Subject: Picking carts for our order hall

We run a warehouse where staff pick small goods into totes. They now use flat trolleys and stoop over every one. We need a four-tier bin shelving cart with twelve open totes, supplied with the cart. A picker on one long side should see and reach into every tote, and lift any of them out without tools. We expect to buy 5,000 carts a year.

Each tote should hold at least 25 litres and up to 18 kg, with all twelve full. Sometimes we clear the cart and put 180 kg of dense stock, evenly spread, on the lowest shelf. Leave 40 mm between totes for fingers.

One person pushes the cart, with up to 180 N on a grip 950 to 1,250 mm above the floor. It crosses 10 mm door sills at walking pace and side slopes of 6 degrees, and must stay put while being picked. Everything included, with the castors turned any way, it must stay within 1,600 mm long, 750 mm wide and 2,100 mm high, for our goods lift and doors. Empty, with its totes, it should weigh no more than 60 kg. The halls are dry and indoors, and the carts are wiped down weekly.

Our label holders and dividers clip to round uprights of 25.4 mm diameter with a round groove 0.4 mm deep every 25.4 mm. The cart must accept them, and its shelves should reset in the same steps.

Carts should arrive packed flat, for our own people to put together with simple hand tools. We are aiming for about 230 dollars a cart.

## Design

**Twelve totes inside a 1.6 m lift**

I design for a tenth more than asked: 20 kg in each tote, 200 kg on the lowest shelf alone, and 200 N on the handle. The two shelf loads never act together. With a cart of about 53.5 kg, the full gross is 240 + 53.5 = 293.5 kg.

The lift sets the layout. Three tiers of four totes would add one 400 mm tote pitch and bring the cart to about 1,830 mm, which is too long. Three totes with their long sides along the cart need 3 × 490 + 2 × 40 = 1,550 mm before uprights and handle, which also fails. So there are four tiers of three, each tote pointing front to back. At 400 mm centres the 345 mm wide totes leave 55 mm between rims and take 1,145 mm of the 1,151 mm between the corner collars. The post axes are therefore 1,185 mm apart lengthwise, and 435 mm in depth.

The totes must tilt toward the picker. Tilting a whole shelf frame would put its front corners 435 × tan 16.5° = 129 mm below the rear ones and skew every corner joint. I keep the frames level and slope only the deck inside, at 16.5°. The deck lies on the rear truss, falls to a bend, and rises as a 95 mm stop wall to the front truss. The tote's foot rests against that wall.

To come out, a tote rises 124 mm square to the deck, over the front truss. The shelves sit 15 grooves apart, which leaves 150 mm above a tote, so 26 mm remains. The totes are only 205 mm high for the sake of the top tier. At 245 mm, on shelves 17 and 18 grooves apart, its front lip would be about 1,730 mm up, above many pickers' eyes; here it is at about 1,490.

**A corner that locks without bolts**

The customer's accessories fix the post's diameter and grooves. Bolting shelves through the posts would need holes at every possible height, and sixteen bolted corners for the customer to assemble. I use a taper instead. Two ABS sleeve halves clip round the post, with a rib in one groove. A steel collar on the shelf comes down over them and wedges at 1.5° a side. Even a friction coefficient of 0.1 corresponds to 5.7°, so the wedge holds itself, and load tightens it. A mallet blow from below frees it. A 0.8 mm gap between the halves lets them close on the post.

The front has to stay open, and I add no braces elsewhere, so the collars resist all sway. A 200 N push bends each post by about 200 × 0.381 / 8 = 9.5 Nm, which is small. The sill is far worse. A 100 mm wheel meeting a 10 mm step sees a horizontal force of 0.75 times its load. As four castors seldom share evenly, I count a third of the gross on one: 97.8 kg, or 960 N. At the groove in the lowest collar's mouth, 191 mm above the axle and with 34 mm of castor trail, that gives 720 × 0.191 + 960 × 0.034 = 170 Nm.

A 1.6 mm wall would leave 1.2 mm under a ground groove and a section modulus of 492 mm³, so 346 MPa of bending plus 11 of compression: 357 against 355 for S355, before any impact. The posts therefore have a 2.5 mm wall, which leaves 770 mm³: 221 MPa plus 6, or 227. The grooves are ground because we have no grooving rolls.

**Wire shelves, and where they are weakest**

Price decides for wire. Rods and deck wires come straight from coil, with no press tool and little scrap. Top and bottom rods of a truss are alike, all collars are alike, and both sleeve halves come from one mould.

The two long trusses carry the shelf. Each takes about half of 200 kg, 981 N (the front one 45% of stock laid on the deck, 51% of stock in totes), which gives about 981 × 1.157 / 12 = 95 Nm at the collars. Over a truss depth of 24 mm that is 3.9 kN in each rod. At the front, the last lower zigzag weld is 29 mm from the collar, and the lower rod bends there with nearly all of the 490 N end shear, about 7.2 Nm. An 8 mm rod sees 78 + 143 = 221 MPa. A 6.35 mm rod would see 411, past yield, and 370 at the customer's 180 kg.

At the rear the deck also twists the top rod, so those rods are 10 mm and their zigzag is 5 mm, with tails that run along the top rod almost to the collars. I estimate about 240 MPa there with the push added, to be load-tested. End trusses have 6.35 mm rods, and the other zigzags are 4 mm.

Each shelf has 56 deck wires at 20 mm pitch. One carries 35 N on its slope, which starts 43 mm behind the front truss; the trusses hold it 447 mm apart. The front one takes 15.8 N, and bending peaks 183 mm behind the bend: 15.8 × (0.043 + 0.183 / 2) = 2.1 Nm. In 4 mm wire that is about 340 MPa; 3 mm wire would reach 800. Five lengthwise 6.35 mm rods tie the wires together.

On a bare deck the totes could slide together and leave no room for fingers. Two 110 mm pieces of the same rod therefore lie across the wires in each gap, as low stops for the totes' feet. A tote has 3.5 mm of play to them, so 55 − 2 × 3.5 = 48 mm always stays between the rims of totes that stand square to the wall.

All wire is S355, and the deck wire is ordered hard-drawn, at about 500 MPa yield. Zigzags are crimped, deck wires cut and bent, rods straightened and cut. Crossings and crests are resistance-welded with 0.6 mm of set-down; collars are MIG-welded in a jig. Collars are cold-formed in C10C and pierced. Each finished shelf is then plated with nickel and chromium for the weekly wiping.

**Rolling, pushing, lifting out**

I buy four swivel castors with 100 mm polyurethane-tyred wheels, rated at 150 kg. Their stems are M16, of class 8.8. A sill bends them with 720 × 0.080 + 960 × 0.034 = 90 Nm, or about 370 MPa, where M12 ones would see over 900. All four swivel, and two on opposite corners have brakes. Each screws over a lock washer into a cold-formed insert welded into the post's foot. Plastic caps, also bought, close the post tops.

The handle is a U of 22 × 1.2 mm S235 tube, bent, coped and welded to two more collars, so it mounts like a shelf. Its centre is 1,097 mm above the floor.

The totes are injection-moulded polypropylene, 490 × 345 × 205 mm with 2.4 mm walls; 60,000 a year pays for the mould. Inside they average about 439 × 294 × 203 mm, or 25.6 litres once the sunk panels are taken off.

**Putting it together**

We weld the trusses, then the decks, then join them to the collars and plate. Inserts are welded into the posts before plating; caps follow. The customer clips sleeves on the same low groove of all four posts, pushes the posts through the bottom shelf as it lies on its edge, stands it up and taps it home. Then come the second and third shelves, the handle and the top shelf, each on its sleeves. The castors go in with a flat spanner, and the totes last.

**Check against the request**

- Twelve totes, 25 litres, 40 mm apart: met, with 25.6 litres, and 55 mm when set evenly or 48 with neighbours against the same stops.
- Lifting out without tools: met, with 26 mm to spare. At rest a tote clears the front top rod by only 0.6 mm, so some may touch it.
- Seeing and reaching into every tote: met on the middle two tiers, with lips about 730 and 1,110 mm up. The lowest, with its lip about 350 mm up, still takes a stoop. The top one's lip is about 1,490 mm up. As the tote tilts, an eye 400 mm in front of it sees in from 1,490 − 400 × tan 16.5° = 1,372 mm up. Reaching in and lifting out 18 kg there is unproven, and for short pickers to try. Light goods belong there. Both tiers fall short of the request, so the customer must be asked about them before release.
- 18 kg in each tote: met on a level floor. Even at 20 kg the castors carry 73 of 150 kg on average, and the front ones about 86 when all four trail to the rear. Standing on two diagonal castors would put 147 kg on each, which is why they are rated at 150 kg; uneven floors are to be tested.
- 180 kg on the lowest shelf: met by calculation at 200 kg; samples still to be load-tested. I estimate 12 mm of sag. The deck welds have a margin of only about 1.1, so their set-down must be checked in production. With loaded totes and a push, the outermost deck wire may reach about 360 MPa, which is why the wire is hard-drawn.
- 180 N push: met lengthwise for strength. It is 7% of the full cart's weight; whether that starts it with the castors turned across is to be tested. The handle's bar sees at most 200 × 0.435 / 4 = 22 Nm, or 56 MPa. A 200 N sideways push with blocked wheels would just yield the skin of the lowest end rods, so these must be thicker, by an amount still to be worked out.
- 10 mm sills: strong enough by calculation for a wheel that climbs slowly, with 227 of 355 MPa in the posts and about 370 of 640 in the castors' stems. Walking pace is unproven: 355 / 227 leaves a factor of about 1.5 for the impact, which is to be tested, along with the stems' hold in their inserts. Fatigue at the grooves, whose notch effect the sum leaves out, has to be worked out for the expected number of crossings. Nor can 180 N push two wheels up slowly: at 18 kg a tote that takes 0.75 × 1,322 = about 990 N. Momentum must carry the cart over; the speed needed has to be worked out, and the customer asked for ramps wherever it may stop at a sill.
- 6° side slope: met for tipping and for the castors, missed for steering. With full totes the centre of gravity is about 870 mm up and 181 mm inside the wheels when they trail inward, so it tips at about 12°. With the front downhill, each lower castor carries about 96 kg at 18 kg a tote, and 105 at 20 kg, or 116 if all four trail uphill, of its 150. As all four swivel, about 275 N also pulls the cart downhill at 18 kg a tote, more than the 180 N push, so two castors should lock in direction. Which two, and how they go with the brakes on opposite corners, has to be worked out. No shelf may carry more than the one below it; with only the top two tiers full, the cart tips at about 9°. Pickers will break that rule, so the castors must stand wider than the posts, on foot rails welded under them. Using 50 of the spare 750 − 656 = 94 mm puts the centre of gravity 206 mm inside the wheels and about 1,120 up, which gives about 10° even then. The rails' section, their welds, and how joined posts go through the bottom shelf have to be worked out. The direction locks, the foot rails and the thicker end rods aren't yet in the model that follows, and they hold up its release.
- Staying put: two brakes; holding on a slope is to be tested.
- Grip height: met, 1,097 mm, within 950 to 1,250.
- Size: met, with castors at their worst: 1,431 of 1,600 mm long, 656 of 750 wide, about 1,630 of 2,100 high with totes.
- Mass: met as drawn, at about 53.5 kg: 39 of steel, 11.6 of totes and an estimated 2.6 of castors. That leaves 6.5 kg for the foot rails, direction locks and thicker end rods, and with them the cart must be weighed again.
- Accessories and 25.4 mm steps: met, with 25.4 mm posts and round grooves 0.4 mm deep every 25.4 mm.
- Flat packing and simple tools: tools met, with a mallet and a spanner. The frame comes apart, but each shelf is about 132 mm deep, and how they nest has to be worked out; the totes travel nested, not flat, which the customer has yet to accept.
- 230 dollars: not costed, which must be done before release. Coil wire, shared parts and bought castors serve it. Groove grinding works against it, at an estimated 15 minutes and 9.50 dollars a post. Grooving rolls, which also save 0.4 mm of wall, should replace it.

design.py (build123d, millimetres) builds the pieces and their assembly, and ends with product, the parts list, where each made piece names the folder of its shop programs. Its other words: bodies: what moves as one, the first standing still; joins: how the copies of a body hold; joints: a tree, each at 0 in the pose drawn; holds_by: the pair that keeps a setting, or hand, or load; loose: taken away before the rest moves; stops: copies that meet at the end of a range; rolls: how it runs on the floor; order: each copy with the way it comes from, and how far; show: about six seconds of the product at work; along: threaded on before the wire is fixed; carries: the load of its use; yearly: how many are made in a year; spec: the ratings, loads, sizes and flows of such a product.

FILE: design.py
"""Four-tier slanted wire picking cart with twelve totes. The decks fall toward -x; the handle is at -y."""
from math import asin, atan2, cos, degrees, hypot, radians, sin, sqrt, tan

from build123d import *


# Castors: bought, 100 x 32 wheel, M16 x 25 stem
WHEEL_D, WHEEL_W, WHEEL_CENTRE_D = 100, 32, 70
CASTOR_H, TRAIL, AXLE_D = 126, 34, 8
CUP_D, CUP_H = 54, 8
FORK_D, FORK_W, FORK_T, FORK_BACK = 58, 42, 2.5, 47
STEM_D, STEM_L, STEM_PITCH = 16, 25, 2
HEX_AF, HEX_H = 24, 4  # the stem's hexagon, for a flat spanner
PEDAL_AT, PEDAL_W, PEDAL_SWING, PEDAL_PIN_D = Vector(64, 0, -19), 34, 40, 5
AXLE_AT = Vector(TRAIL, 0, WHEEL_D / 2 - CASTOR_H)
FORK_TOP = -CUP_H - 0.2
WASHER_D, WASHER_BORE, WASHER_T = 27.4, 16.2, 3.5  # DIN 127 B M16

# Posts: the one-inch tube of wire shelving, in one length, grooved every inch
SPAN_X, SPAN_Y = 435, 1185
POST_D, POST_L = 25.4, 1287
GROOVE_PITCH, GROOVE_FIRST, GROOVES, GROOVE_R, GROOVE_DEEP = 25.4, 55, 49, 1, 0.4
POST_WALL = 2.5  # the round grooves are ground, not rolled; the 2.1 left under them is for the door sills
POST_BORE = POST_D - 2 * POST_WALL
INSERT_L, INSERT_FLANGE, INSERT_LEAD = 20, 2, 2
INSERT_D = POST_BORE - 0.5  # slips into the narrowest bore of welded tube
CAP_HEAD, CAP_DEEP, CAP_SKIN, CAP_TIGHT = 2, 12, 1.6, 0.08  # drawn as fitted, with its ribs bent over in the tube
POST_FOOT = CASTOR_H + HEX_H + WASHER_T + INSERT_FLANGE

# Taper lock; heights count from the middle of the collar
TAPER = 1.5  # degrees a side
COLLAR_D, COLLAR_H, COLLAR_BORE, SLEEVE_BELOW = 33.5, 40, 29.6, 2.5
SLEEVE_GAP, SLEEVE_TIGHT = 0.8, 0.06  # the gap lets the wedge squeeze the halves onto the post
RIB_Z, RIB_PLAY = 7.5, 0.05
TONGUE_W, TONGUE_REACH, TONGUE_LAND, TONGUE_PLAY, TONGUE_DRAFT = 4.5, 2.7, 0.7, 0.25, 5  # a tongue hooks 0.3 behind the post
CLIPS_AT = (13.5, -14.5)  # at each height both edges have a tongue, and a notch for the other half's
ARROW_L, ARROW_W, ARROW_DEEP = 16, 6, 0.6  # points to the top
SHELF_GROOVES, HANDLE_GROOVE = (3, 18, 33, 48), 36

# Shelf frame: four trusses between the collars
ROD_D, ROD_Z, OUTSET = 6.35, 12, 9
FRONT_ROD_D = 8  # heavier than the end trusses' rods, as the long trusses alone carry the shelf's 200 kg into the collar welds
REAR_ROD_D = 10  # heavier still, as the deck twists the top rod at the collars and draws it inward; behind the totes
ZIG_D, ZIG_PITCH, ZIG_BEND = 4, 61, 1.5  # the bends' radius is in wire diameters
LONG_CRESTS, SHORT_CRESTS = 18, 5
REAR_ZIG_D, REAR_ZIG_PITCH = 5, 59.5  # heavier, as the deck wires twist this truss's top rod; behind the totes
WELD_SET_DOWN = 0.6  # the welder sinks each deck crossing and each zigzag crest this far into its rod
SET_DOWN = WELD_SET_DOWN / 2  # the share of it that is drawn; the rest lies within the weldment's tolerance
TRUSS_X = SPAN_X / 2 + OUTSET
ROD_MITRE = degrees(asin(2 * OUTSET / COLLAR_D))  # the rods meet their collars outboard of the posts' axes

# Deck: one mat of wires that are bent up at the front as a stop wall, welded across lengthwise rods
WIRE_D, WIRE_PITCH, WIRES, WIRE_R, WIRE_TAIL = 4, 20, 56, 6, 2
SLOPE, WALL_LEAN = 16.5, 27
DECK_ROD_L, DECK_ROD_CHAMFER, EDGE_ROD_BACK = 1140, 0.8, 14
WALL_ROD_AT, SLOPE_RODS_AT = 14, (155, 330)  # from the bend
STOP_ROD_L, STOP_RODS_AT = 110, (45, 385)  # between neighbouring totes, where their sides aren't sunk; from the bend

# Handle
HANDLE_D, HANDLE_WALL, HANDLE_REACH, HANDLE_R = 22, 1.2, 125, 50
HANDLE_START = -10  # the sawn end, from a collar's axis
VENT_D, VENT_AT = 3, 25  # drains the plating bath

# Totes
TOTE_L, TOTE_W, TOTE_H, TOTE_DRAFT, TOTE_PITCH = 490, 345, 205, 4.5, 400
TOTE_WALL = 2.4
TOTE_CORNER, TOTE_FOOT_R = 22, 8
RIM_W, RIM_H, RIM_R, RIM_DRAFT = 15, 14, 5, 3
PANEL_W, PANEL_AT, PANEL_DROP, PANEL_DEEP, PANEL_FLARE = 116, 88, 38, 4, 3
PANEL_BEVEL = 52  # degrees off square to the wall
NEST_AT, NEST_H, NEST_T, RIB_DRAFT = 185, 38, 1.7, 0.6
GUSSET_AT, GUSSET_H = 120, 18
FLOOR_L, FLOOR_W = (side - 2 * RIM_W - 2 * TOTE_H * tan(radians(TOTE_DRAFT)) for side in (TOTE_L, TOTE_W))

UP = (Align.CENTER, Align.CENTER, Align.MIN)
DOWN = (Align.CENTER, Align.CENTER, Align.MAX)


def way(angle):
    """The direction in the XZ plane that rises from +x by angle."""
    return Vector(cos(radians(angle)), 0, sin(radians(angle)))


# The deck lies on the rear top rod, and its front edge rod hangs under the front bottom rod.
UP_SLOPE, OFF_SLOPE, UP_WALL, OFF_WALL = way(SLOPE), way(SLOPE + 90), way(WALL_LEAN + 90), way(WALL_LEAN)
CROSSING = (ROD_D + WIRE_D) / 2 - SET_DOWN
WIRE_FRONT = Vector(-TRUSS_X, 0, -ROD_Z - (FRONT_ROD_D + ROD_D) / 2) + OFF_WALL * CROSSING
WIRE_REAR = Vector(TRUSS_X, 0, ROD_Z) + OFF_SLOPE * ((REAR_ROD_D + WIRE_D) / 2 - SET_DOWN)
WALL_L = (WIRE_FRONT - WIRE_REAR).dot(OFF_SLOPE) / UP_WALL.dot(OFF_SLOPE)
BEND = WIRE_FRONT - UP_WALL * WALL_L
SLOPE_L = (WIRE_REAR - BEND).length + EDGE_ROD_BACK
DECK_RODS = [*(UP_WALL * along - OFF_WALL * CROSSING for along in (WALL_L, WALL_ROD_AT)),
             *(UP_SLOPE * along - OFF_SLOPE * CROSSING for along in SLOPE_RODS_AT), UP_SLOPE * SLOPE_L + OFF_SLOPE * CROSSING]
STOP_RODS = [UP_SLOPE * along + OFF_SLOPE * CROSSING + Vector(0, y, 0) for y in (-TOTE_PITCH / 2, TOTE_PITCH / 2) for along in STOP_RODS_AT]

# A tote stands on the deck wires, with its rounded foot against the stop wall.
TOTE_ALONG = (TOTE_FOOT_R + WIRE_D / 2) * tan(radians(45 - (WALL_LEAN - SLOPE) / 2)) - TOTE_FOOT_R * tan(radians(45 - TOTE_DRAFT / 2))
TOTE_AT = BEND + OFF_SLOPE * WIRE_D / 2 + UP_SLOPE * (TOTE_ALONG + FLOOR_L / 2)


def groove_z(groove):
    return GROOVE_FIRST + groove * GROOVE_PITCH


def cone_r(z):
    """Radius of the cone on which collar and sleeve meet."""
    return COLLAR_BORE / 2 - z * tan(radians(TAPER))


def make_post():
    with BuildPart() as post:
        with BuildSketch(Plane.XZ):
            with Locations((POST_BORE / 2, 0)):
                Rectangle(POST_WALL, POST_L, align=Align.MIN)
            with Locations([(POST_D / 2 + GROOVE_R - GROOVE_DEEP, groove_z(k)) for k in range(GROOVES)]):
                Circle(GROOVE_R, mode=Mode.SUBTRACT)
        revolve(axis=Axis.Z)
    return post.part


def make_insert():
    """Bush with an M16 thread for a castor; its flange is welded to the tube's end."""
    with BuildPart() as insert:
        Cylinder(INSERT_D / 2, INSERT_L, align=UP)
        chamfer(insert.edges().sort_by(Axis.Z)[-1], INSERT_LEAD, INSERT_LEAD / 4, reference=insert.faces().filter_by(GeomType.CYLINDER)[0])
        Cylinder(POST_D / 2, INSERT_FLANGE, align=DOWN)
        Hole(STEM_D / 2)
    return insert.part


def make_collar():
    with BuildPart() as collar:
        Cylinder(COLLAR_D / 2, COLLAR_H)
        Cone(cone_r(-COLLAR_H / 2), cone_r(COLLAR_H / 2), COLLAR_H, mode=Mode.SUBTRACT)
    return collar.part


def beyond_sleeve():
    """All that lies beyond the toothed edges of a sleeve half."""
    tongue, step = TONGUE_REACH + SLEEVE_GAP / 2, (TONGUE_W + TONGUE_PLAY) / 2
    with BuildPart() as beyond:
        for edge in (1, -1):
            with BuildSketch(Plane((SLEEVE_GAP / 2, 0, 0), x_dir=(0, 0, 1), z_dir=(0, 1, 0))):
                Rectangle(4 * COLLAR_H, 2 * COLLAR_H, align=(Align.CENTER, Align.MAX))
                with Locations([Location((z + edge * step, 0), 180) for z in CLIPS_AT]):
                    Trapezoid(TONGUE_W, tongue, 90 - TONGUE_DRAFT, align=(Align.CENTER, Align.MIN), mode=Mode.SUBTRACT)
                with Locations([(z - edge * step, 0) for z in CLIPS_AT]):
                    Trapezoid(TONGUE_W + 2 * TONGUE_PLAY, tongue, 90 - TONGUE_DRAFT, align=(Align.CENTER, Align.MIN))
            extrude(amount=edge * 2 * COLLAR_H)
    return beyond.part


def make_sleeve():
    """One of two equal halves: a rib for the post's groove, and near each end two tongues that snap past the post's widest line."""
    low, high, bore = -COLLAR_H / 2 - SLEEVE_BELOW, COLLAR_H / 2, POST_D / 2
    with BuildPart() as sleeve:
        with BuildSketch(Plane.XZ):
            with Locations((bore + GROOVE_R - GROOVE_DEEP, RIB_Z)):
                Circle(GROOVE_R - RIB_PLAY)
            Polygon((bore, low), (cone_r(low) + SLEEVE_TIGHT / 2, low), (cone_r(high) + SLEEVE_TIGHT / 2, high), (bore, high), align=None)
        revolve(axis=Axis.Z)
        add(beyond_sleeve(), mode=Mode.SUBTRACT)
        for z in CLIPS_AT:  # flat backs, which the cavity leaves, so that the tongues can spring off the core
            back = sqrt(cone_r(z)**2 - (TONGUE_REACH - TONGUE_LAND)**2)
            with Locations([Location((0, edge * (back + 1), z), (0, 0, -edge * RIB_DRAFT)) for edge in (1, -1)]):
                Box(POST_D, 2, 2 * TONGUE_W + 3 * TONGUE_PLAY, mode=Mode.SUBTRACT)
        with BuildSketch(Plane((cone_r(0) - ARROW_DEEP, 0, 0), x_dir=(0, 1, 0), z_dir=way(TAPER))):
            Rectangle(ARROW_W / 3, ARROW_L - ARROW_W, align=(Align.CENTER, Align.MIN))
            Polygon((-ARROW_W / 2, ARROW_L - ARROW_W), (ARROW_W / 2, ARROW_L - ARROW_W), (0, ARROW_L), align=None)
        extrude(amount=2 * ARROW_DEEP, mode=Mode.SUBTRACT)
    return sleeve.part


def rod_half(span):
    return span / 2 - COLLAR_D / 2 * cos(radians(ROD_MITRE))


def truss_rod(span, d=ROD_D):
    """Top and bottom rod of a truss are alike."""
    with BuildPart() as rod:
        Cylinder(d / 2, span, rotation=(0, 90, 0))
        for side in (-1, 1):
            split(bisect_by=Plane((side * rod_half(span), 0, 0), z_dir=(-side, tan(radians(ROD_MITRE)), 0)))
    return rod.part


def make_front_rod():
    return truss_rod(SPAN_Y, FRONT_ROD_D)


def make_rear_rod():
    return truss_rod(SPAN_Y, REAR_ROD_D)


def make_short_rod():
    return truss_rod(SPAN_X)


def zigzag(crests, pitch=ZIG_PITCH, d=ZIG_D, rod_d=ROD_D, braced=False):
    """Corners, bend radius and size of a wire whose bends are set down into both rods. It ends halfway up a flank, or, if braced, along the top rod."""
    step, high, radius = pitch / 2, ROD_Z - (rod_d + d) / 2 + SET_DOWN, ZIG_BEND * d
    rise = 2 * (high - radius)
    slope = tan(atan2(rise, step) + asin(2 * radius / hypot(rise, step)))
    middle, tail = (crests + 0.5) * step, high - SET_DOWN
    end = [(middle + tail / slope, tail), (middle + step / 2 + 2 * d, tail)] if braced else [(middle, 0)]
    peaks = [((k - crests) * step, (1 if k % 2 else -1) * slope * step / 2) for k in range(2 * crests + 1)]
    return [Vector(x, 0, z) for x, z in (*((-x, z) for x, z in reversed(end)), *peaks, *end)], radius, d


FRONT_ZIGZAG, SHORT_ZIGZAG = zigzag(LONG_CRESTS, rod_d=FRONT_ROD_D), zigzag(SHORT_CRESTS)
REAR_ZIGZAG = zigzag(LONG_CRESTS, REAR_ZIG_PITCH, REAR_ZIG_D, REAR_ROD_D, braced=True)


def bent_wire(corners, radius, d):
    with BuildPart() as wire:
        with BuildLine():
            FilletPolyline(*corners, radius=radius)
        with BuildSketch(Plane(corners[0], z_dir=corners[1] - corners[0])):
            Circle(d / 2)
        sweep()
    return wire.part


def make_front_zigzag():
    return bent_wire(*FRONT_ZIGZAG)


def make_rear_zigzag():
    return bent_wire(*REAR_ZIGZAG)


def make_short_zigzag():
    return bent_wire(*SHORT_ZIGZAG)


WIRE_CORNERS = [UP_WALL * (WALL_L + WIRE_TAIL), Vector(), UP_SLOPE * (SLOPE_L + WIRE_TAIL)]


def make_deck_wire():
    return bent_wire(WIRE_CORNERS, WIRE_R, WIRE_D)


def cross_rod(length):
    with BuildPart() as rod:
        Cylinder(ROD_D / 2, length, rotation=(90, 0, 0))
        chamfer(rod.edges().filter_by(GeomType.CIRCLE), DECK_ROD_CHAMFER)
    return rod.part


def make_deck_rod():
    return cross_rod(DECK_ROD_L)


def make_stop_rod():
    return cross_rod(STOP_ROD_L)


HANDLE_CORNERS = [Vector(side * SPAN_X / 2, y, 0) for side, y in ((-1, HANDLE_START), (-1, -HANDLE_REACH), (1, -HANDLE_REACH), (1, HANDLE_START))]


def make_handle():
    """A U of tube, coped to its two collars."""
    with BuildPart() as handle:
        add(bent_wire(HANDLE_CORNERS, HANDLE_R, HANDLE_D))
        add(bent_wire(HANDLE_CORNERS, HANDLE_R, HANDLE_D - 2 * HANDLE_WALL), mode=Mode.SUBTRACT)
        with GridLocations(SPAN_X, 0, 2, 1):
            Cylinder(COLLAR_D / 2, 2 * HANDLE_D, mode=Mode.SUBTRACT)
            with Locations((0, HANDLE_START - VENT_AT, 0)):
                Cylinder(VENT_D / 2, HANDLE_D, align=DOWN, mode=Mode.SUBTRACT)
    return handle.part


def facing_down(z):
    return Plane((0, 0, z), x_dir=(1, 0, 0), z_dir=(0, 0, -1))


def tote_body(inset):
    """The tapered box with its six sunk panels, set in from the tote's outside."""
    length, width = (side - 2 * (RIM_W + inset) for side in (TOTE_L, TOTE_W))
    grow = inset * tan(radians(45 - PANEL_BEVEL / 2))  # keeps the wall even over the bevels
    foot = PANEL_W + 2 * grow + 2 * TOTE_H * tan(radians(PANEL_FLARE))
    with BuildPart() as body:
        with BuildSketch(facing_down(TOTE_H)):
            Rectangle(length, width)
        extrude(amount=TOTE_H - inset, taper=TOTE_DRAFT)
        fillet(body.edges().group_by(Axis.Z)[1], TOTE_CORNER - inset)
        for turn in (0, 90, 180, 270):
            across, places = (length, [0]) if turn % 180 else (width, [-PANEL_AT, PANEL_AT])
            with BuildSketch(Rot(0, 0, turn) * Pos(0, across / 2, TOTE_H) * Rot(90 - TOTE_DRAFT, 0, 0)):
                with Locations([(x, grow - PANEL_DROP) for x in places]):
                    Trapezoid(foot, TOTE_H, 90 - PANEL_FLARE, align=(Align.CENTER, Align.MAX))
            extrude(amount=PANEL_DEEP, taper=PANEL_BEVEL, mode=Mode.SUBTRACT)
        fillet(body.faces().sort_by(Axis.Z)[0].edges(), TOTE_FOOT_R - inset)
    return body.part


def tote_rim(inset):
    """The rolled-over rim as a solid slab, set in from its outside."""
    with BuildPart() as rim:
        with BuildSketch(Plane.XY.offset(TOTE_H - RIM_H)):
            RectangleRounded(TOTE_L - 2 * inset, TOTE_W - 2 * inset, TOTE_CORNER + RIM_W - inset)
        extrude(amount=RIM_H - inset, taper=RIM_DRAFT)
        fillet(rim.faces().sort_by(Axis.Z)[-1].edges(), RIM_R - inset)
    return rim.part


def make_tote():
    with BuildPart() as tote:
        add(tote_rim(0))
        add(tote_rim(TOTE_WALL), mode=Mode.SUBTRACT)
        add(tote_body(0))
        under_rim = tote.faces().filter_by(Plane.XY).sort_by(Axis.Z)[-2]
        fillet(under_rim.inner_wires()[0].edges(), TOTE_WALL / 2)
        with BuildSketch(facing_down(TOTE_H - TOTE_WALL)):  # ribs that keep nested totes from jamming
            with GridLocations(2 * NEST_AT, 0, 2, 1):
                Rectangle(NEST_T, TOTE_W - 2 * TOTE_WALL)
        extrude(amount=NEST_H, taper=RIB_DRAFT)
        with BuildSketch(facing_down(TOTE_H - TOTE_WALL)):  # gussets under the end grips
            with GridLocations(0, 2 * GUSSET_AT, 1, 2):
                Rectangle(TOTE_L - 2 * TOTE_WALL, NEST_T)
        extrude(amount=GUSSET_H, taper=RIB_DRAFT)
        add(tote_body(TOTE_WALL), mode=Mode.SUBTRACT)
        fillet(tote.faces().sort_by(Axis.Z)[-1].inner_wires()[0].edges(), RIM_R - 1)
    return tote.part


def make_cap():
    with BuildPart() as cap:
        Cylinder(POST_D / 2, CAP_HEAD, align=UP)
        fillet(cap.edges().sort_by(Axis.Z)[-1], CAP_HEAD / 2)
        Cylinder(POST_BORE / 2 - 1, CAP_DEEP, align=DOWN)
        with Locations([(0, 0, -CAP_DEEP * k / 5) for k in range(1, 5)]):
            Cylinder((POST_BORE + CAP_TIGHT) / 2, 1)
        Cylinder(POST_BORE / 2 - 1 - CAP_SKIN, CAP_DEEP, align=DOWN, mode=Mode.SUBTRACT)
    return cap.part


def make_lock_washer():
    with BuildPart() as washer:
        Cylinder(WASHER_D / 2, WASHER_T, align=UP)
        Hole(WASHER_BORE / 2)
        with Locations(Location((WASHER_D / 2, 0, WASHER_T / 2), (30, 0, 0))):  # the slanting split
            Box(WASHER_D / 2, 0.6, 4 * WASHER_T, mode=Mode.SUBTRACT)
    return washer.part


def make_castor_head():
    with BuildPart() as head:
        Cylinder(CUP_D / 2, CUP_H, align=DOWN)
        fillet(head.edges().sort_by(Axis.Z)[-1], CUP_H * 0.6)
        with BuildSketch():
            RegularPolygon(HEX_AF / 2, 6, major_radius=False)
        extrude(amount=HEX_H)
        Cylinder(STEM_D / 2, HEX_H + STEM_L, align=UP)
        chamfer(head.edges().sort_by(Axis.Z)[-1], 1)
        Cylinder(STEM_D / 2, CUP_H + FORK_T + 1, align=DOWN)
        with Locations((0, 0, FORK_TOP - FORK_T - 0.2)):
            Cylinder(FORK_W / 2 - FORK_T - 0.5, 4, align=DOWN)  # lower ball race
    return head.part

def make_castor_fork(brake=False):
    eye, skirt = 1.5 * AXLE_D, FORK_TOP - 11
    back = PEDAL_AT.X + 8 if brake else FORK_BACK
    with BuildPart() as fork:
        for inset, mode in ((0, Mode.ADD), (FORK_T, Mode.SUBTRACT)):
            with BuildSketch(Plane.XY.offset(FORK_TOP - inset)) as plan:
                Rectangle(back, FORK_W - 2 * inset, align=(Align.MIN, Align.CENTER))
                Circle(FORK_D / 2 - inset)
                fillet(plan.vertices().filter_by_position(Axis.X, 1, FORK_D / 2), eye + inset)
            extrude(amount=-CASTOR_H, mode=mode)
            if not inset:
                fillet(fork.faces().sort_by(Axis.Z)[-1].edges().sort_by(Axis.X)[:-1], FORK_T)
        with BuildSketch(Plane.XZ) as side:
            Polygon((-FORK_D, 0), (-FORK_D, skirt), (-eye, skirt), (TRAIL - eye / 2, AXLE_AT.Z - eye), (FORK_BACK, AXLE_AT.Z - eye),
                    (FORK_BACK, skirt - 10), (back + 1, skirt - 8), (back + 1, 0), align=None)
            fillet(side.vertices().group_by(Axis.Y)[0], eye - 1)
            fillet(side.vertices().sort_by_distance((-eye, skirt))[0], 2 * eye)
        extrude(amount=FORK_D, both=True, mode=Mode.INTERSECT)
        Hole(STEM_D / 2 + 0.1)
        with Locations(Location(AXLE_AT, (90, 0, 0))):
            Cylinder(AXLE_D / 2, FORK_W)
        for s in (-1, 1):  # axle bolt's head and nut
            with BuildSketch(Plane(AXLE_AT + Vector(0, s * FORK_W / 2), z_dir=(0, s, 0))):
                RegularPolygon(6.5, 6, major_radius=False)
            extrude(amount=5)
        if brake:
            with Locations((FORK_BACK + 2, 0, 0)):
                Box(back, FORK_W - 2 * FORK_T, CASTOR_H / 2, align=(Align.MIN, Align.CENTER, Align.MAX), mode=Mode.SUBTRACT)
            with Locations(Location(PEDAL_AT, (90, 0, 0))):
                Cylinder(PEDAL_PIN_D / 2, FORK_W + 3)
    return fork.part


def make_castor_wheel():
    with BuildPart() as wheel:
        with BuildSketch() as section:
            with Locations((AXLE_D / 2 + 0.1, 0)):
                Rectangle(WHEEL_D / 2 - AXLE_D / 2 - 0.1, WHEEL_W, align=(Align.MIN, Align.CENTER))
            fillet(section.vertices().group_by(Axis.X)[-1], WHEEL_W / 3)
            with Locations((AXLE_D / 2 + 0.1, 0)):
                Rectangle(AXLE_D, FORK_W - 2 * FORK_T - 0.4, align=(Align.MIN, Align.CENTER))
            with Locations([(WHEEL_CENTRE_D / 2 - inset, s * WHEEL_W / 2) for s in (-1, 1) for inset in (0, 6)]):
                Circle(1.2, mode=Mode.SUBTRACT)  # seams of tread and thread guard
        revolve(axis=Axis.Y)
    return wheel.part


def make_brake_pedal():
    """About its pivot, released: the tab lies on the fork. Trodden down, the shoe bears on the tread."""
    top, nose = FORK_TOP - PEDAL_AT.Z, 3
    shoe = (AXLE_AT + way(50) * (WHEEL_D / 2 + nose) - PEDAL_AT).rotate(Axis.Y, -PEDAL_SWING)
    with BuildPart() as pedal:
        with BuildSketch(Plane.XZ):
            Circle(PEDAL_PIN_D)
            with Locations((shoe.X, shoe.Z)):
                Circle(nose)
            make_hull()
            Polygon((-22, top), (-3, top), (-3, 0), (3, 0), (14, 3), (39, -5), (45, -3), (44, -1), (39, -2.5), (14, 5.5), (2, top + FORK_T), (-22, top + FORK_T), align=None)
            Circle(PEDAL_PIN_D / 2 + 0.1, mode=Mode.SUBTRACT)
        extrude(amount=PEDAL_W / 2, both=True)
    return pedal.part

def level(groove):
    return POST_FOOT + groove_z(groove) - RIB_Z


def copies(piece, count, group=0):
    """Names of the copies of a piece that belong to one shelf, truss or collar."""
    return [f"{piece}-{group * count + k + 1}" for k in range(count)]


CORNERS = [Vector(sx * SPAN_X / 2, sy * SPAN_Y / 2) for sx, sy in ((-1, -1), (1, 1), (1, -1), (-1, 1))]  # the last two are braked
FEET = [Pos(c.X, c.Y, POST_FOOT) for c in CORNERS]
SHELVES = [Pos(0, 0, level(groove)) for groove in SHELF_GROOVES]
LOCKS = [shelf * Pos(c) for shelf in SHELVES for c in CORNERS] + [Pos(0, 0, level(HANDLE_GROOVE)) * Pos(c) for c in CORNERS[::2]]
FRONT_TRUSSES, REAR_TRUSSES = ([shelf * Rot(0, 0, turn) * Pos(0, TRUSS_X) for shelf in SHELVES] for turn in (90, 270))
SHORT_TRUSSES = [shelf * Rot(0, 0, turn) * Pos(0, SPAN_Y / 2 + OUTSET) for shelf in SHELVES for turn in (180, 0)]
CASTORS = [c + Vector(0, 0, CASTOR_H) for c in CORNERS]
WIRE_YS = [(k - (WIRES - 1) / 2) * WIRE_PITCH for k in range(WIRES)]
TOTE_YS = (-TOTE_PITCH, 0, TOTE_PITCH)

if __name__ == "__main__":
    post, insert, cap, washer = make_post(), make_insert(), make_cap(), make_lock_washer()
    collar, sleeve, tote = make_collar(), make_sleeve(), make_tote()
    front_rod, rear_rod, short_rod = make_front_rod(), make_rear_rod(), make_short_rod()
    front_zigzag, rear_zigzag, short_zigzag = make_front_zigzag(), make_rear_zigzag(), make_short_zigzag()
    deck_wire, deck_rod, stop_rod = make_deck_wire(), make_deck_rod(), make_stop_rod()
    head, fork, brake_fork, wheel, pedal = make_castor_head(), make_castor_fork(), make_castor_fork(True), make_castor_wheel(), make_brake_pedal()
    assembly = Compound(children=[
        *[foot * post for foot in FEET],  # Post
        *[foot * insert for foot in FEET],  # Insert
        *[foot * Pos(0, 0, POST_L) * cap for foot in FEET],  # Post cap
        *[lock * collar for lock in LOCKS],  # Collar
        *[lock * Rot(0, 0, turn) * sleeve for lock in LOCKS for turn in (0, 180)],  # Sleeve half
        *[truss * Pos(0, 0, z) * front_rod for truss in FRONT_TRUSSES for z in (-ROD_Z, ROD_Z)],  # Front rod
        *[truss * front_zigzag for truss in FRONT_TRUSSES],  # Front zigzag
        *[truss * Pos(0, 0, z) * rear_rod for truss in REAR_TRUSSES for z in (-ROD_Z, ROD_Z)],  # Rear rod
        *[truss * rear_zigzag for truss in REAR_TRUSSES],  # Rear zigzag
        *[truss * Pos(0, 0, z) * short_rod for truss in SHORT_TRUSSES for z in (-ROD_Z, ROD_Z)],  # Short rod
        *[truss * short_zigzag for truss in SHORT_TRUSSES],  # Short zigzag
        *[shelf * Pos(BEND + at) * deck_rod for shelf in SHELVES for at in DECK_RODS],  # Deck rod
        *[shelf * Pos(BEND.X, y, BEND.Z) * deck_wire for shelf in SHELVES for y in WIRE_YS],  # Deck wire
        *[shelf * Pos(BEND + at) * stop_rod for shelf in SHELVES for at in STOP_RODS],  # Stop rod
        Pos(0, -SPAN_Y / 2, level(HANDLE_GROOVE)) * make_handle(),  # Handle-1
        *[shelf * Pos(TOTE_AT.X, y, TOTE_AT.Z) * Rot(0, -SLOPE, 0) * tote for shelf in SHELVES for y in TOTE_YS],  # Tote
        *[Pos(c) * Pos(0, 0, HEX_H) * washer for c in CASTORS],  # Lock washer
        *[Pos(c) * head for c in CASTORS[:2]],  # Castor head
        *[Pos(c) * fork for c in CASTORS[:2]],  # Castor fork
        *[Pos(c + AXLE_AT) * wheel for c in CASTORS[:2]],  # Castor wheel
        *[Pos(c) * head for c in CASTORS[2:]],  # Brake castor head
        *[Pos(c) * brake_fork for c in CASTORS[2:]],  # Brake castor fork
        *[Pos(c + AXLE_AT) * wheel for c in CASTORS[2:]],  # Brake castor wheel
        *[Pos(c + PEDAL_AT) * Rot(0, PEDAL_SWING, 0) * pedal for c in CASTORS[2:]],  # Brake pedal
    ])

CASTOR = "swivel stem castor 100 x 32, grey polyurethane, M16 x 25 class 8.8, 150 kg"
BRAKE_CASTOR = "swivel stem castor with brake 100 x 32, grey polyurethane, M16 x 25 class 8.8, 150 kg"
STEM_THREAD = [{"male": True, "d": STEM_D, "pitch": STEM_PITCH, "from": [0, 0, HEX_H], "to": [0, 0, HEX_H + STEM_L]}]
WIRE_STEEL = "structural steel S355"  # the deck wire hard-drawn, to about 500 MPa yield
POST_STEEL = "structural steel S355"  # welded precision tube
UNITS = [(kind, k) for kind in ("Castor", "Brake castor") for k in (1, 2)]
TRUSS_ENDS = {"Front": [(0, 3)], "Rear": [(1, 2)], "Short": [(0, 2), (1, 3)]}  # the corners that each truss runs between
LOCK_POSTS = [*copies("Post", 4) * len(SHELVES), "Post-1", "Post-3"]
PICKED = "Tote-10"  # all twelve totes lift out; only this one has the joint


def sleeve_steps(locks):
    return [{"put": [copies("Sleeve half", 2, lock)[half] for lock in locks], "from": [side, 0, 0], "travel": 20} for half, side in enumerate((1, -1))]


def trusses(n):
    """Bottom rod, top rod, zigzag and the two collars of each truss of a shelf."""
    return [(*copies(f"{kind} rod", 2, k), f"{kind} zigzag-{k + 1}", [f"Collar-{4 * n + end + 1}" for end in ends])
            for kind, spans in TRUSS_ENDS.items() for k, ends in enumerate(spans, n * len(spans))]


def shelf_joins(n):
    """Resistance welds to WELD_SET_DOWN at every crossing and crest, MIG fillets round the truss rods' ends; the deck's front rod is spot-welded along the truss. The totes only rest."""
    wires, deck_rods = copies("Deck wire", WIRES, n), copies("Deck rod", len(DECK_RODS), n)
    (front_bottom, *_), (_, rear_top, *_), *_ = trusses(n)
    return [
        *([rod, mate, "weld"] for *rods, zig, collars in trusses(n) for rod in rods for mate in (zig, *collars)),
        [deck_rods[0], front_bottom, "weld"],
        *([wire, rod, "weld"] for wire in wires for rod in (*deck_rods, rear_top)),
        *([wire, stop, "weld"] for stop, at in zip(copies("Stop rod", len(STOP_RODS), n), STOP_RODS)
          for wire, y in zip(wires, WIRE_YS) if abs(y - at.Y) < STOP_ROD_L / 2),
        *([tote, wire, "rests"] for tote, middle in zip(copies("Tote", 3, n), TOTE_YS) if tote != PICKED
          for wire, y in zip(wires, WIRE_YS) if abs(y - middle) < FLOOR_W / 2 - TOTE_FOOT_R)]


def shelf_welding(n):
    """The trusses, the deck, and then the shelf in a jig that holds its collars."""
    deck_rods, above = copies("Deck rod", len(DECK_RODS), n), [0, 0, 1]
    front, *others = (f"@truss of {zig}" for _, _, zig, _ in trusses(n))
    return [
        *({"group": f"truss of {zig}", "steps": [{"put": [bottom]}, *({"put": [name], "from": above, "travel": 20} for name in (zig, top))]}
          for bottom, top, zig, _ in trusses(n)),
        {"group": f"deck {n + 1}", "steps": [
            {"put": deck_rods[:-1]},
            *({"put": names, "from": above, "travel": 130} for names in (copies("Deck wire", WIRES, n), deck_rods[-1:] + copies("Stop rod", len(STOP_RODS), n)))]},
        {"group": f"shelf {n + 1}", "steps": [
            {"put": copies("Collar", 4, n)},
            *({"put": [group], "from": above, "travel": 130} for group in (*others, f"@deck {n + 1}", front))]}]


def shelf_steps(n):
    """The shelf is tapped down onto its sleeves."""
    return [*sleeve_steps(range(4 * n, 4 * n + 4)), {"put": [f"@shelf {n + 1}"], "from": [0, 0, 1], "travel": POST_L - groove_z(SHELF_GROOVES[n]) + 150}]


product = {
    "name": "Slanted wire picking cart with twelve totes",
    "yearly": 5000,
    "pieces": {
        "Post": {"folder": "post", "material": POST_STEEL, "finish": "chrome"},
        "Insert": {"folder": "insert", "material": "cold-heading steel C10C", "finish": "chrome",
                   "threads": [{"male": False, "d": STEM_D, "pitch": STEM_PITCH, "from": [0, 0, -INSERT_FLANGE], "to": [0, 0, INSERT_L]}]},
        "Collar": {"folder": "collar", "material": "cold-heading steel C10C", "finish": "chrome"},
        "Sleeve half": {"folder": "sleeve", "material": "ABS", "finish": "black plastic"},
        **{name: {"folder": name.lower().replace(" ", "_"), "material": WIRE_STEEL, "finish": "chrome"}
           for name in (*(f"{kind} {part}" for kind in TRUSS_ENDS for part in ("rod", "zigzag")), "Deck rod", "Deck wire", "Stop rod")},
        "Handle": {"folder": "handle", "material": "mild steel S235", "finish": "chrome"},
        "Tote": {"folder": "tote", "material": "PP", "finish": "#1fb0f5 plastic"},
        "Post cap": {"bought": f"ribbed tube end plug for tube dia. {POST_D} x {POST_WALL}", "material": "polyethylene", "finish": "grey plastic", "grams": 3},
        "Lock washer": {"bought": "spring lock washer M16, DIN 127 B, 16.2 x 27.4 x 3.5", "material": "spring steel", "finish": "zinc steel", "grams": 9},
        **{f"{kind} {part}": {"bought": name, **entry} for kind, name in (("Castor", CASTOR), ("Brake castor", BRAKE_CASTOR)) for part, entry in (
            ("head", {"material": "zinc steel", "finish": "zinc steel", "grams": 155, "threads": STEM_THREAD}),
            ("fork", {"material": "zinc steel", "finish": "zinc steel", "grams": 240}),
            ("wheel", {"material": "rubber", "finish": "#3c3c3e rubber", "grams": 230}))},  # a polyurethane tread on a PP centre, entered as rubber
        "Brake pedal": {"bought": BRAKE_CASTOR, "material": "zinc steel", "finish": "zinc steel", "grams": 60},
    },
    "bodies": {
        "frame": ["Post-1"],
        **{f"{part} {n}": [f"{kind} {part}-{k}"] for n, (kind, k) in enumerate(UNITS, 1) for part in ("fork", "wheel")},
        **{f"pedal {k + 2}": [f"Brake pedal-{k}"] for k in (1, 2)},
        "tote": [PICKED],
    },
    "joins": [
        *([f"Insert-{k}", f"Post-{k}", "weld"] for k in range(1, 5)),  # TIG all round the flange, flush, before plating
        *([f"Post cap-{k}", f"Post-{k}", "press"] for k in range(1, 5)),
        *([half, post, "snap"] for lock, post in enumerate(LOCK_POSTS) for half in copies("Sleeve half", 2, lock)),  # holds until the collar comes down
        # A self-locking taper that the load tightens and a mallet frees, so that shelves and handle can be set to other grooves
        *([half, f"Collar-{lock + 1}", "press"] for lock in range(len(LOCKS)) for half in copies("Sleeve half", 2, lock)),
        *(["Handle-1", name, "weld"] for name in ("Collar-17", "Collar-18")),  # TIG fillets
        *(join for n in range(len(SHELVES)) for join in shelf_joins(n)),
    ],
    "joints": [
        *({"name": f"swivel {n}", "type": "hinge", "on": "frame", "moves": f"fork {n}", "at": c, "axis": [0, 0, 1]} for n, c in enumerate(CASTORS, 1)),
        *({"name": f"wheel {n}", "type": "hinge", "on": f"fork {n}", "moves": f"wheel {n}", "at": c + AXLE_AT, "axis": [0, 1, 0]} for n, c in enumerate(CASTORS, 1)),
        *({"name": f"brake {k + 2}", "type": "hinge", "on": f"fork {k + 2}", "moves": f"pedal {k + 2}", "at": CASTORS[k + 1] + PEDAL_AT, "axis": [0, -1, 0],
           "range": [0, PEDAL_SWING], "holds_by": [f"Brake pedal-{k}", f"Brake castor fork-{k}"]} for k in (1, 2)),
        {"name": "lift tote", "type": "slide", "on": "frame", "moves": "tote", "at": TOTE_AT + Vector(0, TOTE_YS[0], level(SHELF_GROOVES[-1])),
         "axis": OFF_SLOPE, "range": [0, 200], "loose": True},
    ],
    "stops": [{"joint": f"brake {k + 2}", "at": at, "between": [f"Brake pedal-{k}", f"Brake castor {part}-{k}"]} for k in (1, 2) for at, part in ((0, "wheel"), (PEDAL_SWING, "fork"))],
    "rolls": {"along": [-1, 0, 0], "wheels": [[f"wheel {n}", f"{kind} wheel-{k}"] for n, (kind, k) in enumerate(UNITS, 1)]},
    # Posts, shelves and handle are plated before they meet. The posts go into the bottom shelf as it lies on its edge;
    # the castors come last, and are screwed in, not pushed
    "order": [
        *(group for n in range(len(SHELVES)) for group in shelf_welding(n)),
        {"group": "handle", "steps": [{"put": ["Collar-17", "Collar-18"]}, {"put": ["Handle-1"], "from": [0, -1, 0], "travel": 30}]},
        *({"group": f"post {k}", "steps": [
            {"put": [f"Post-{k}"]},
            {"put": [f"Insert-{k}"], "from": [0, 0, -1], "travel": 30},
            {"put": [f"Post cap-{k}"], "from": [0, 0, 1], "travel": 20},
            *sleeve_steps([k - 1])]} for k in range(1, 5)),
        {"put": ["@shelf 1"]},
        *({"put": [f"@post {k}"], "from": [0, 0, -1], "travel": POST_L} for k in range(1, 5)),
        *shelf_steps(1), *shelf_steps(2),
        *sleeve_steps((16, 17)),
        {"put": ["@handle"], "from": [0, 0, 1], "travel": POST_L - groove_z(HANDLE_GROOVE) + 50},
        *shelf_steps(3),
        {"put": copies("Lock washer", 4), "from": [0, 0, -1], "travel": 10},
        *({"put": [f"{kind} {part}-{k}" for part in ("head", "fork", "wheel")] + [f"Brake pedal-{k}"] * (kind != "Castor"), "from": [0, 0, -1], "travel": 40} for kind, k in UNITS),
        *({"put": copies("Tote", 3, n), "path": [OFF_SLOPE * 130, UP_SLOPE * -550]} for n in range(len(SHELVES))),
    ],
    "show": [
        {"move": {"brake 3": PEDAL_SWING, "brake 4": PEDAL_SWING}, "seconds": 0.6},
        {"move": {"roll": 400}, "seconds": 1.8},
        {"move": {f"swivel {n}": -90 for n in range(1, 5)}, "seconds": 1},
        {"move": {"brake 3": 0, "brake 4": 0}, "seconds": 0.6},
        {"move": {"lift tote": 200}, "seconds": 1},
        {"move": {"lift tote": 0}, "seconds": 1},
    ],
    # Two cases, never together: a shelf's own rating of 200 kg, and the full cart with 20 kg in each tote. Two diagonal castors carry 300 kg gross,
    # so 240 kg is the limit in all. No shelf takes more than the one below it, so the cart leans about 12 degrees before it tips.
    "carries": [{"on": copies("Tote", 3), "newtons": 1960}, {"on": copies("Tote", 12), "newtons": 2350}],
    "spec": {"use": "indoor", "loads": [{"on": "Handle-1", "newtons": 200, "way": [0, 1, 0]}]},  # the push that starts a full cart
}
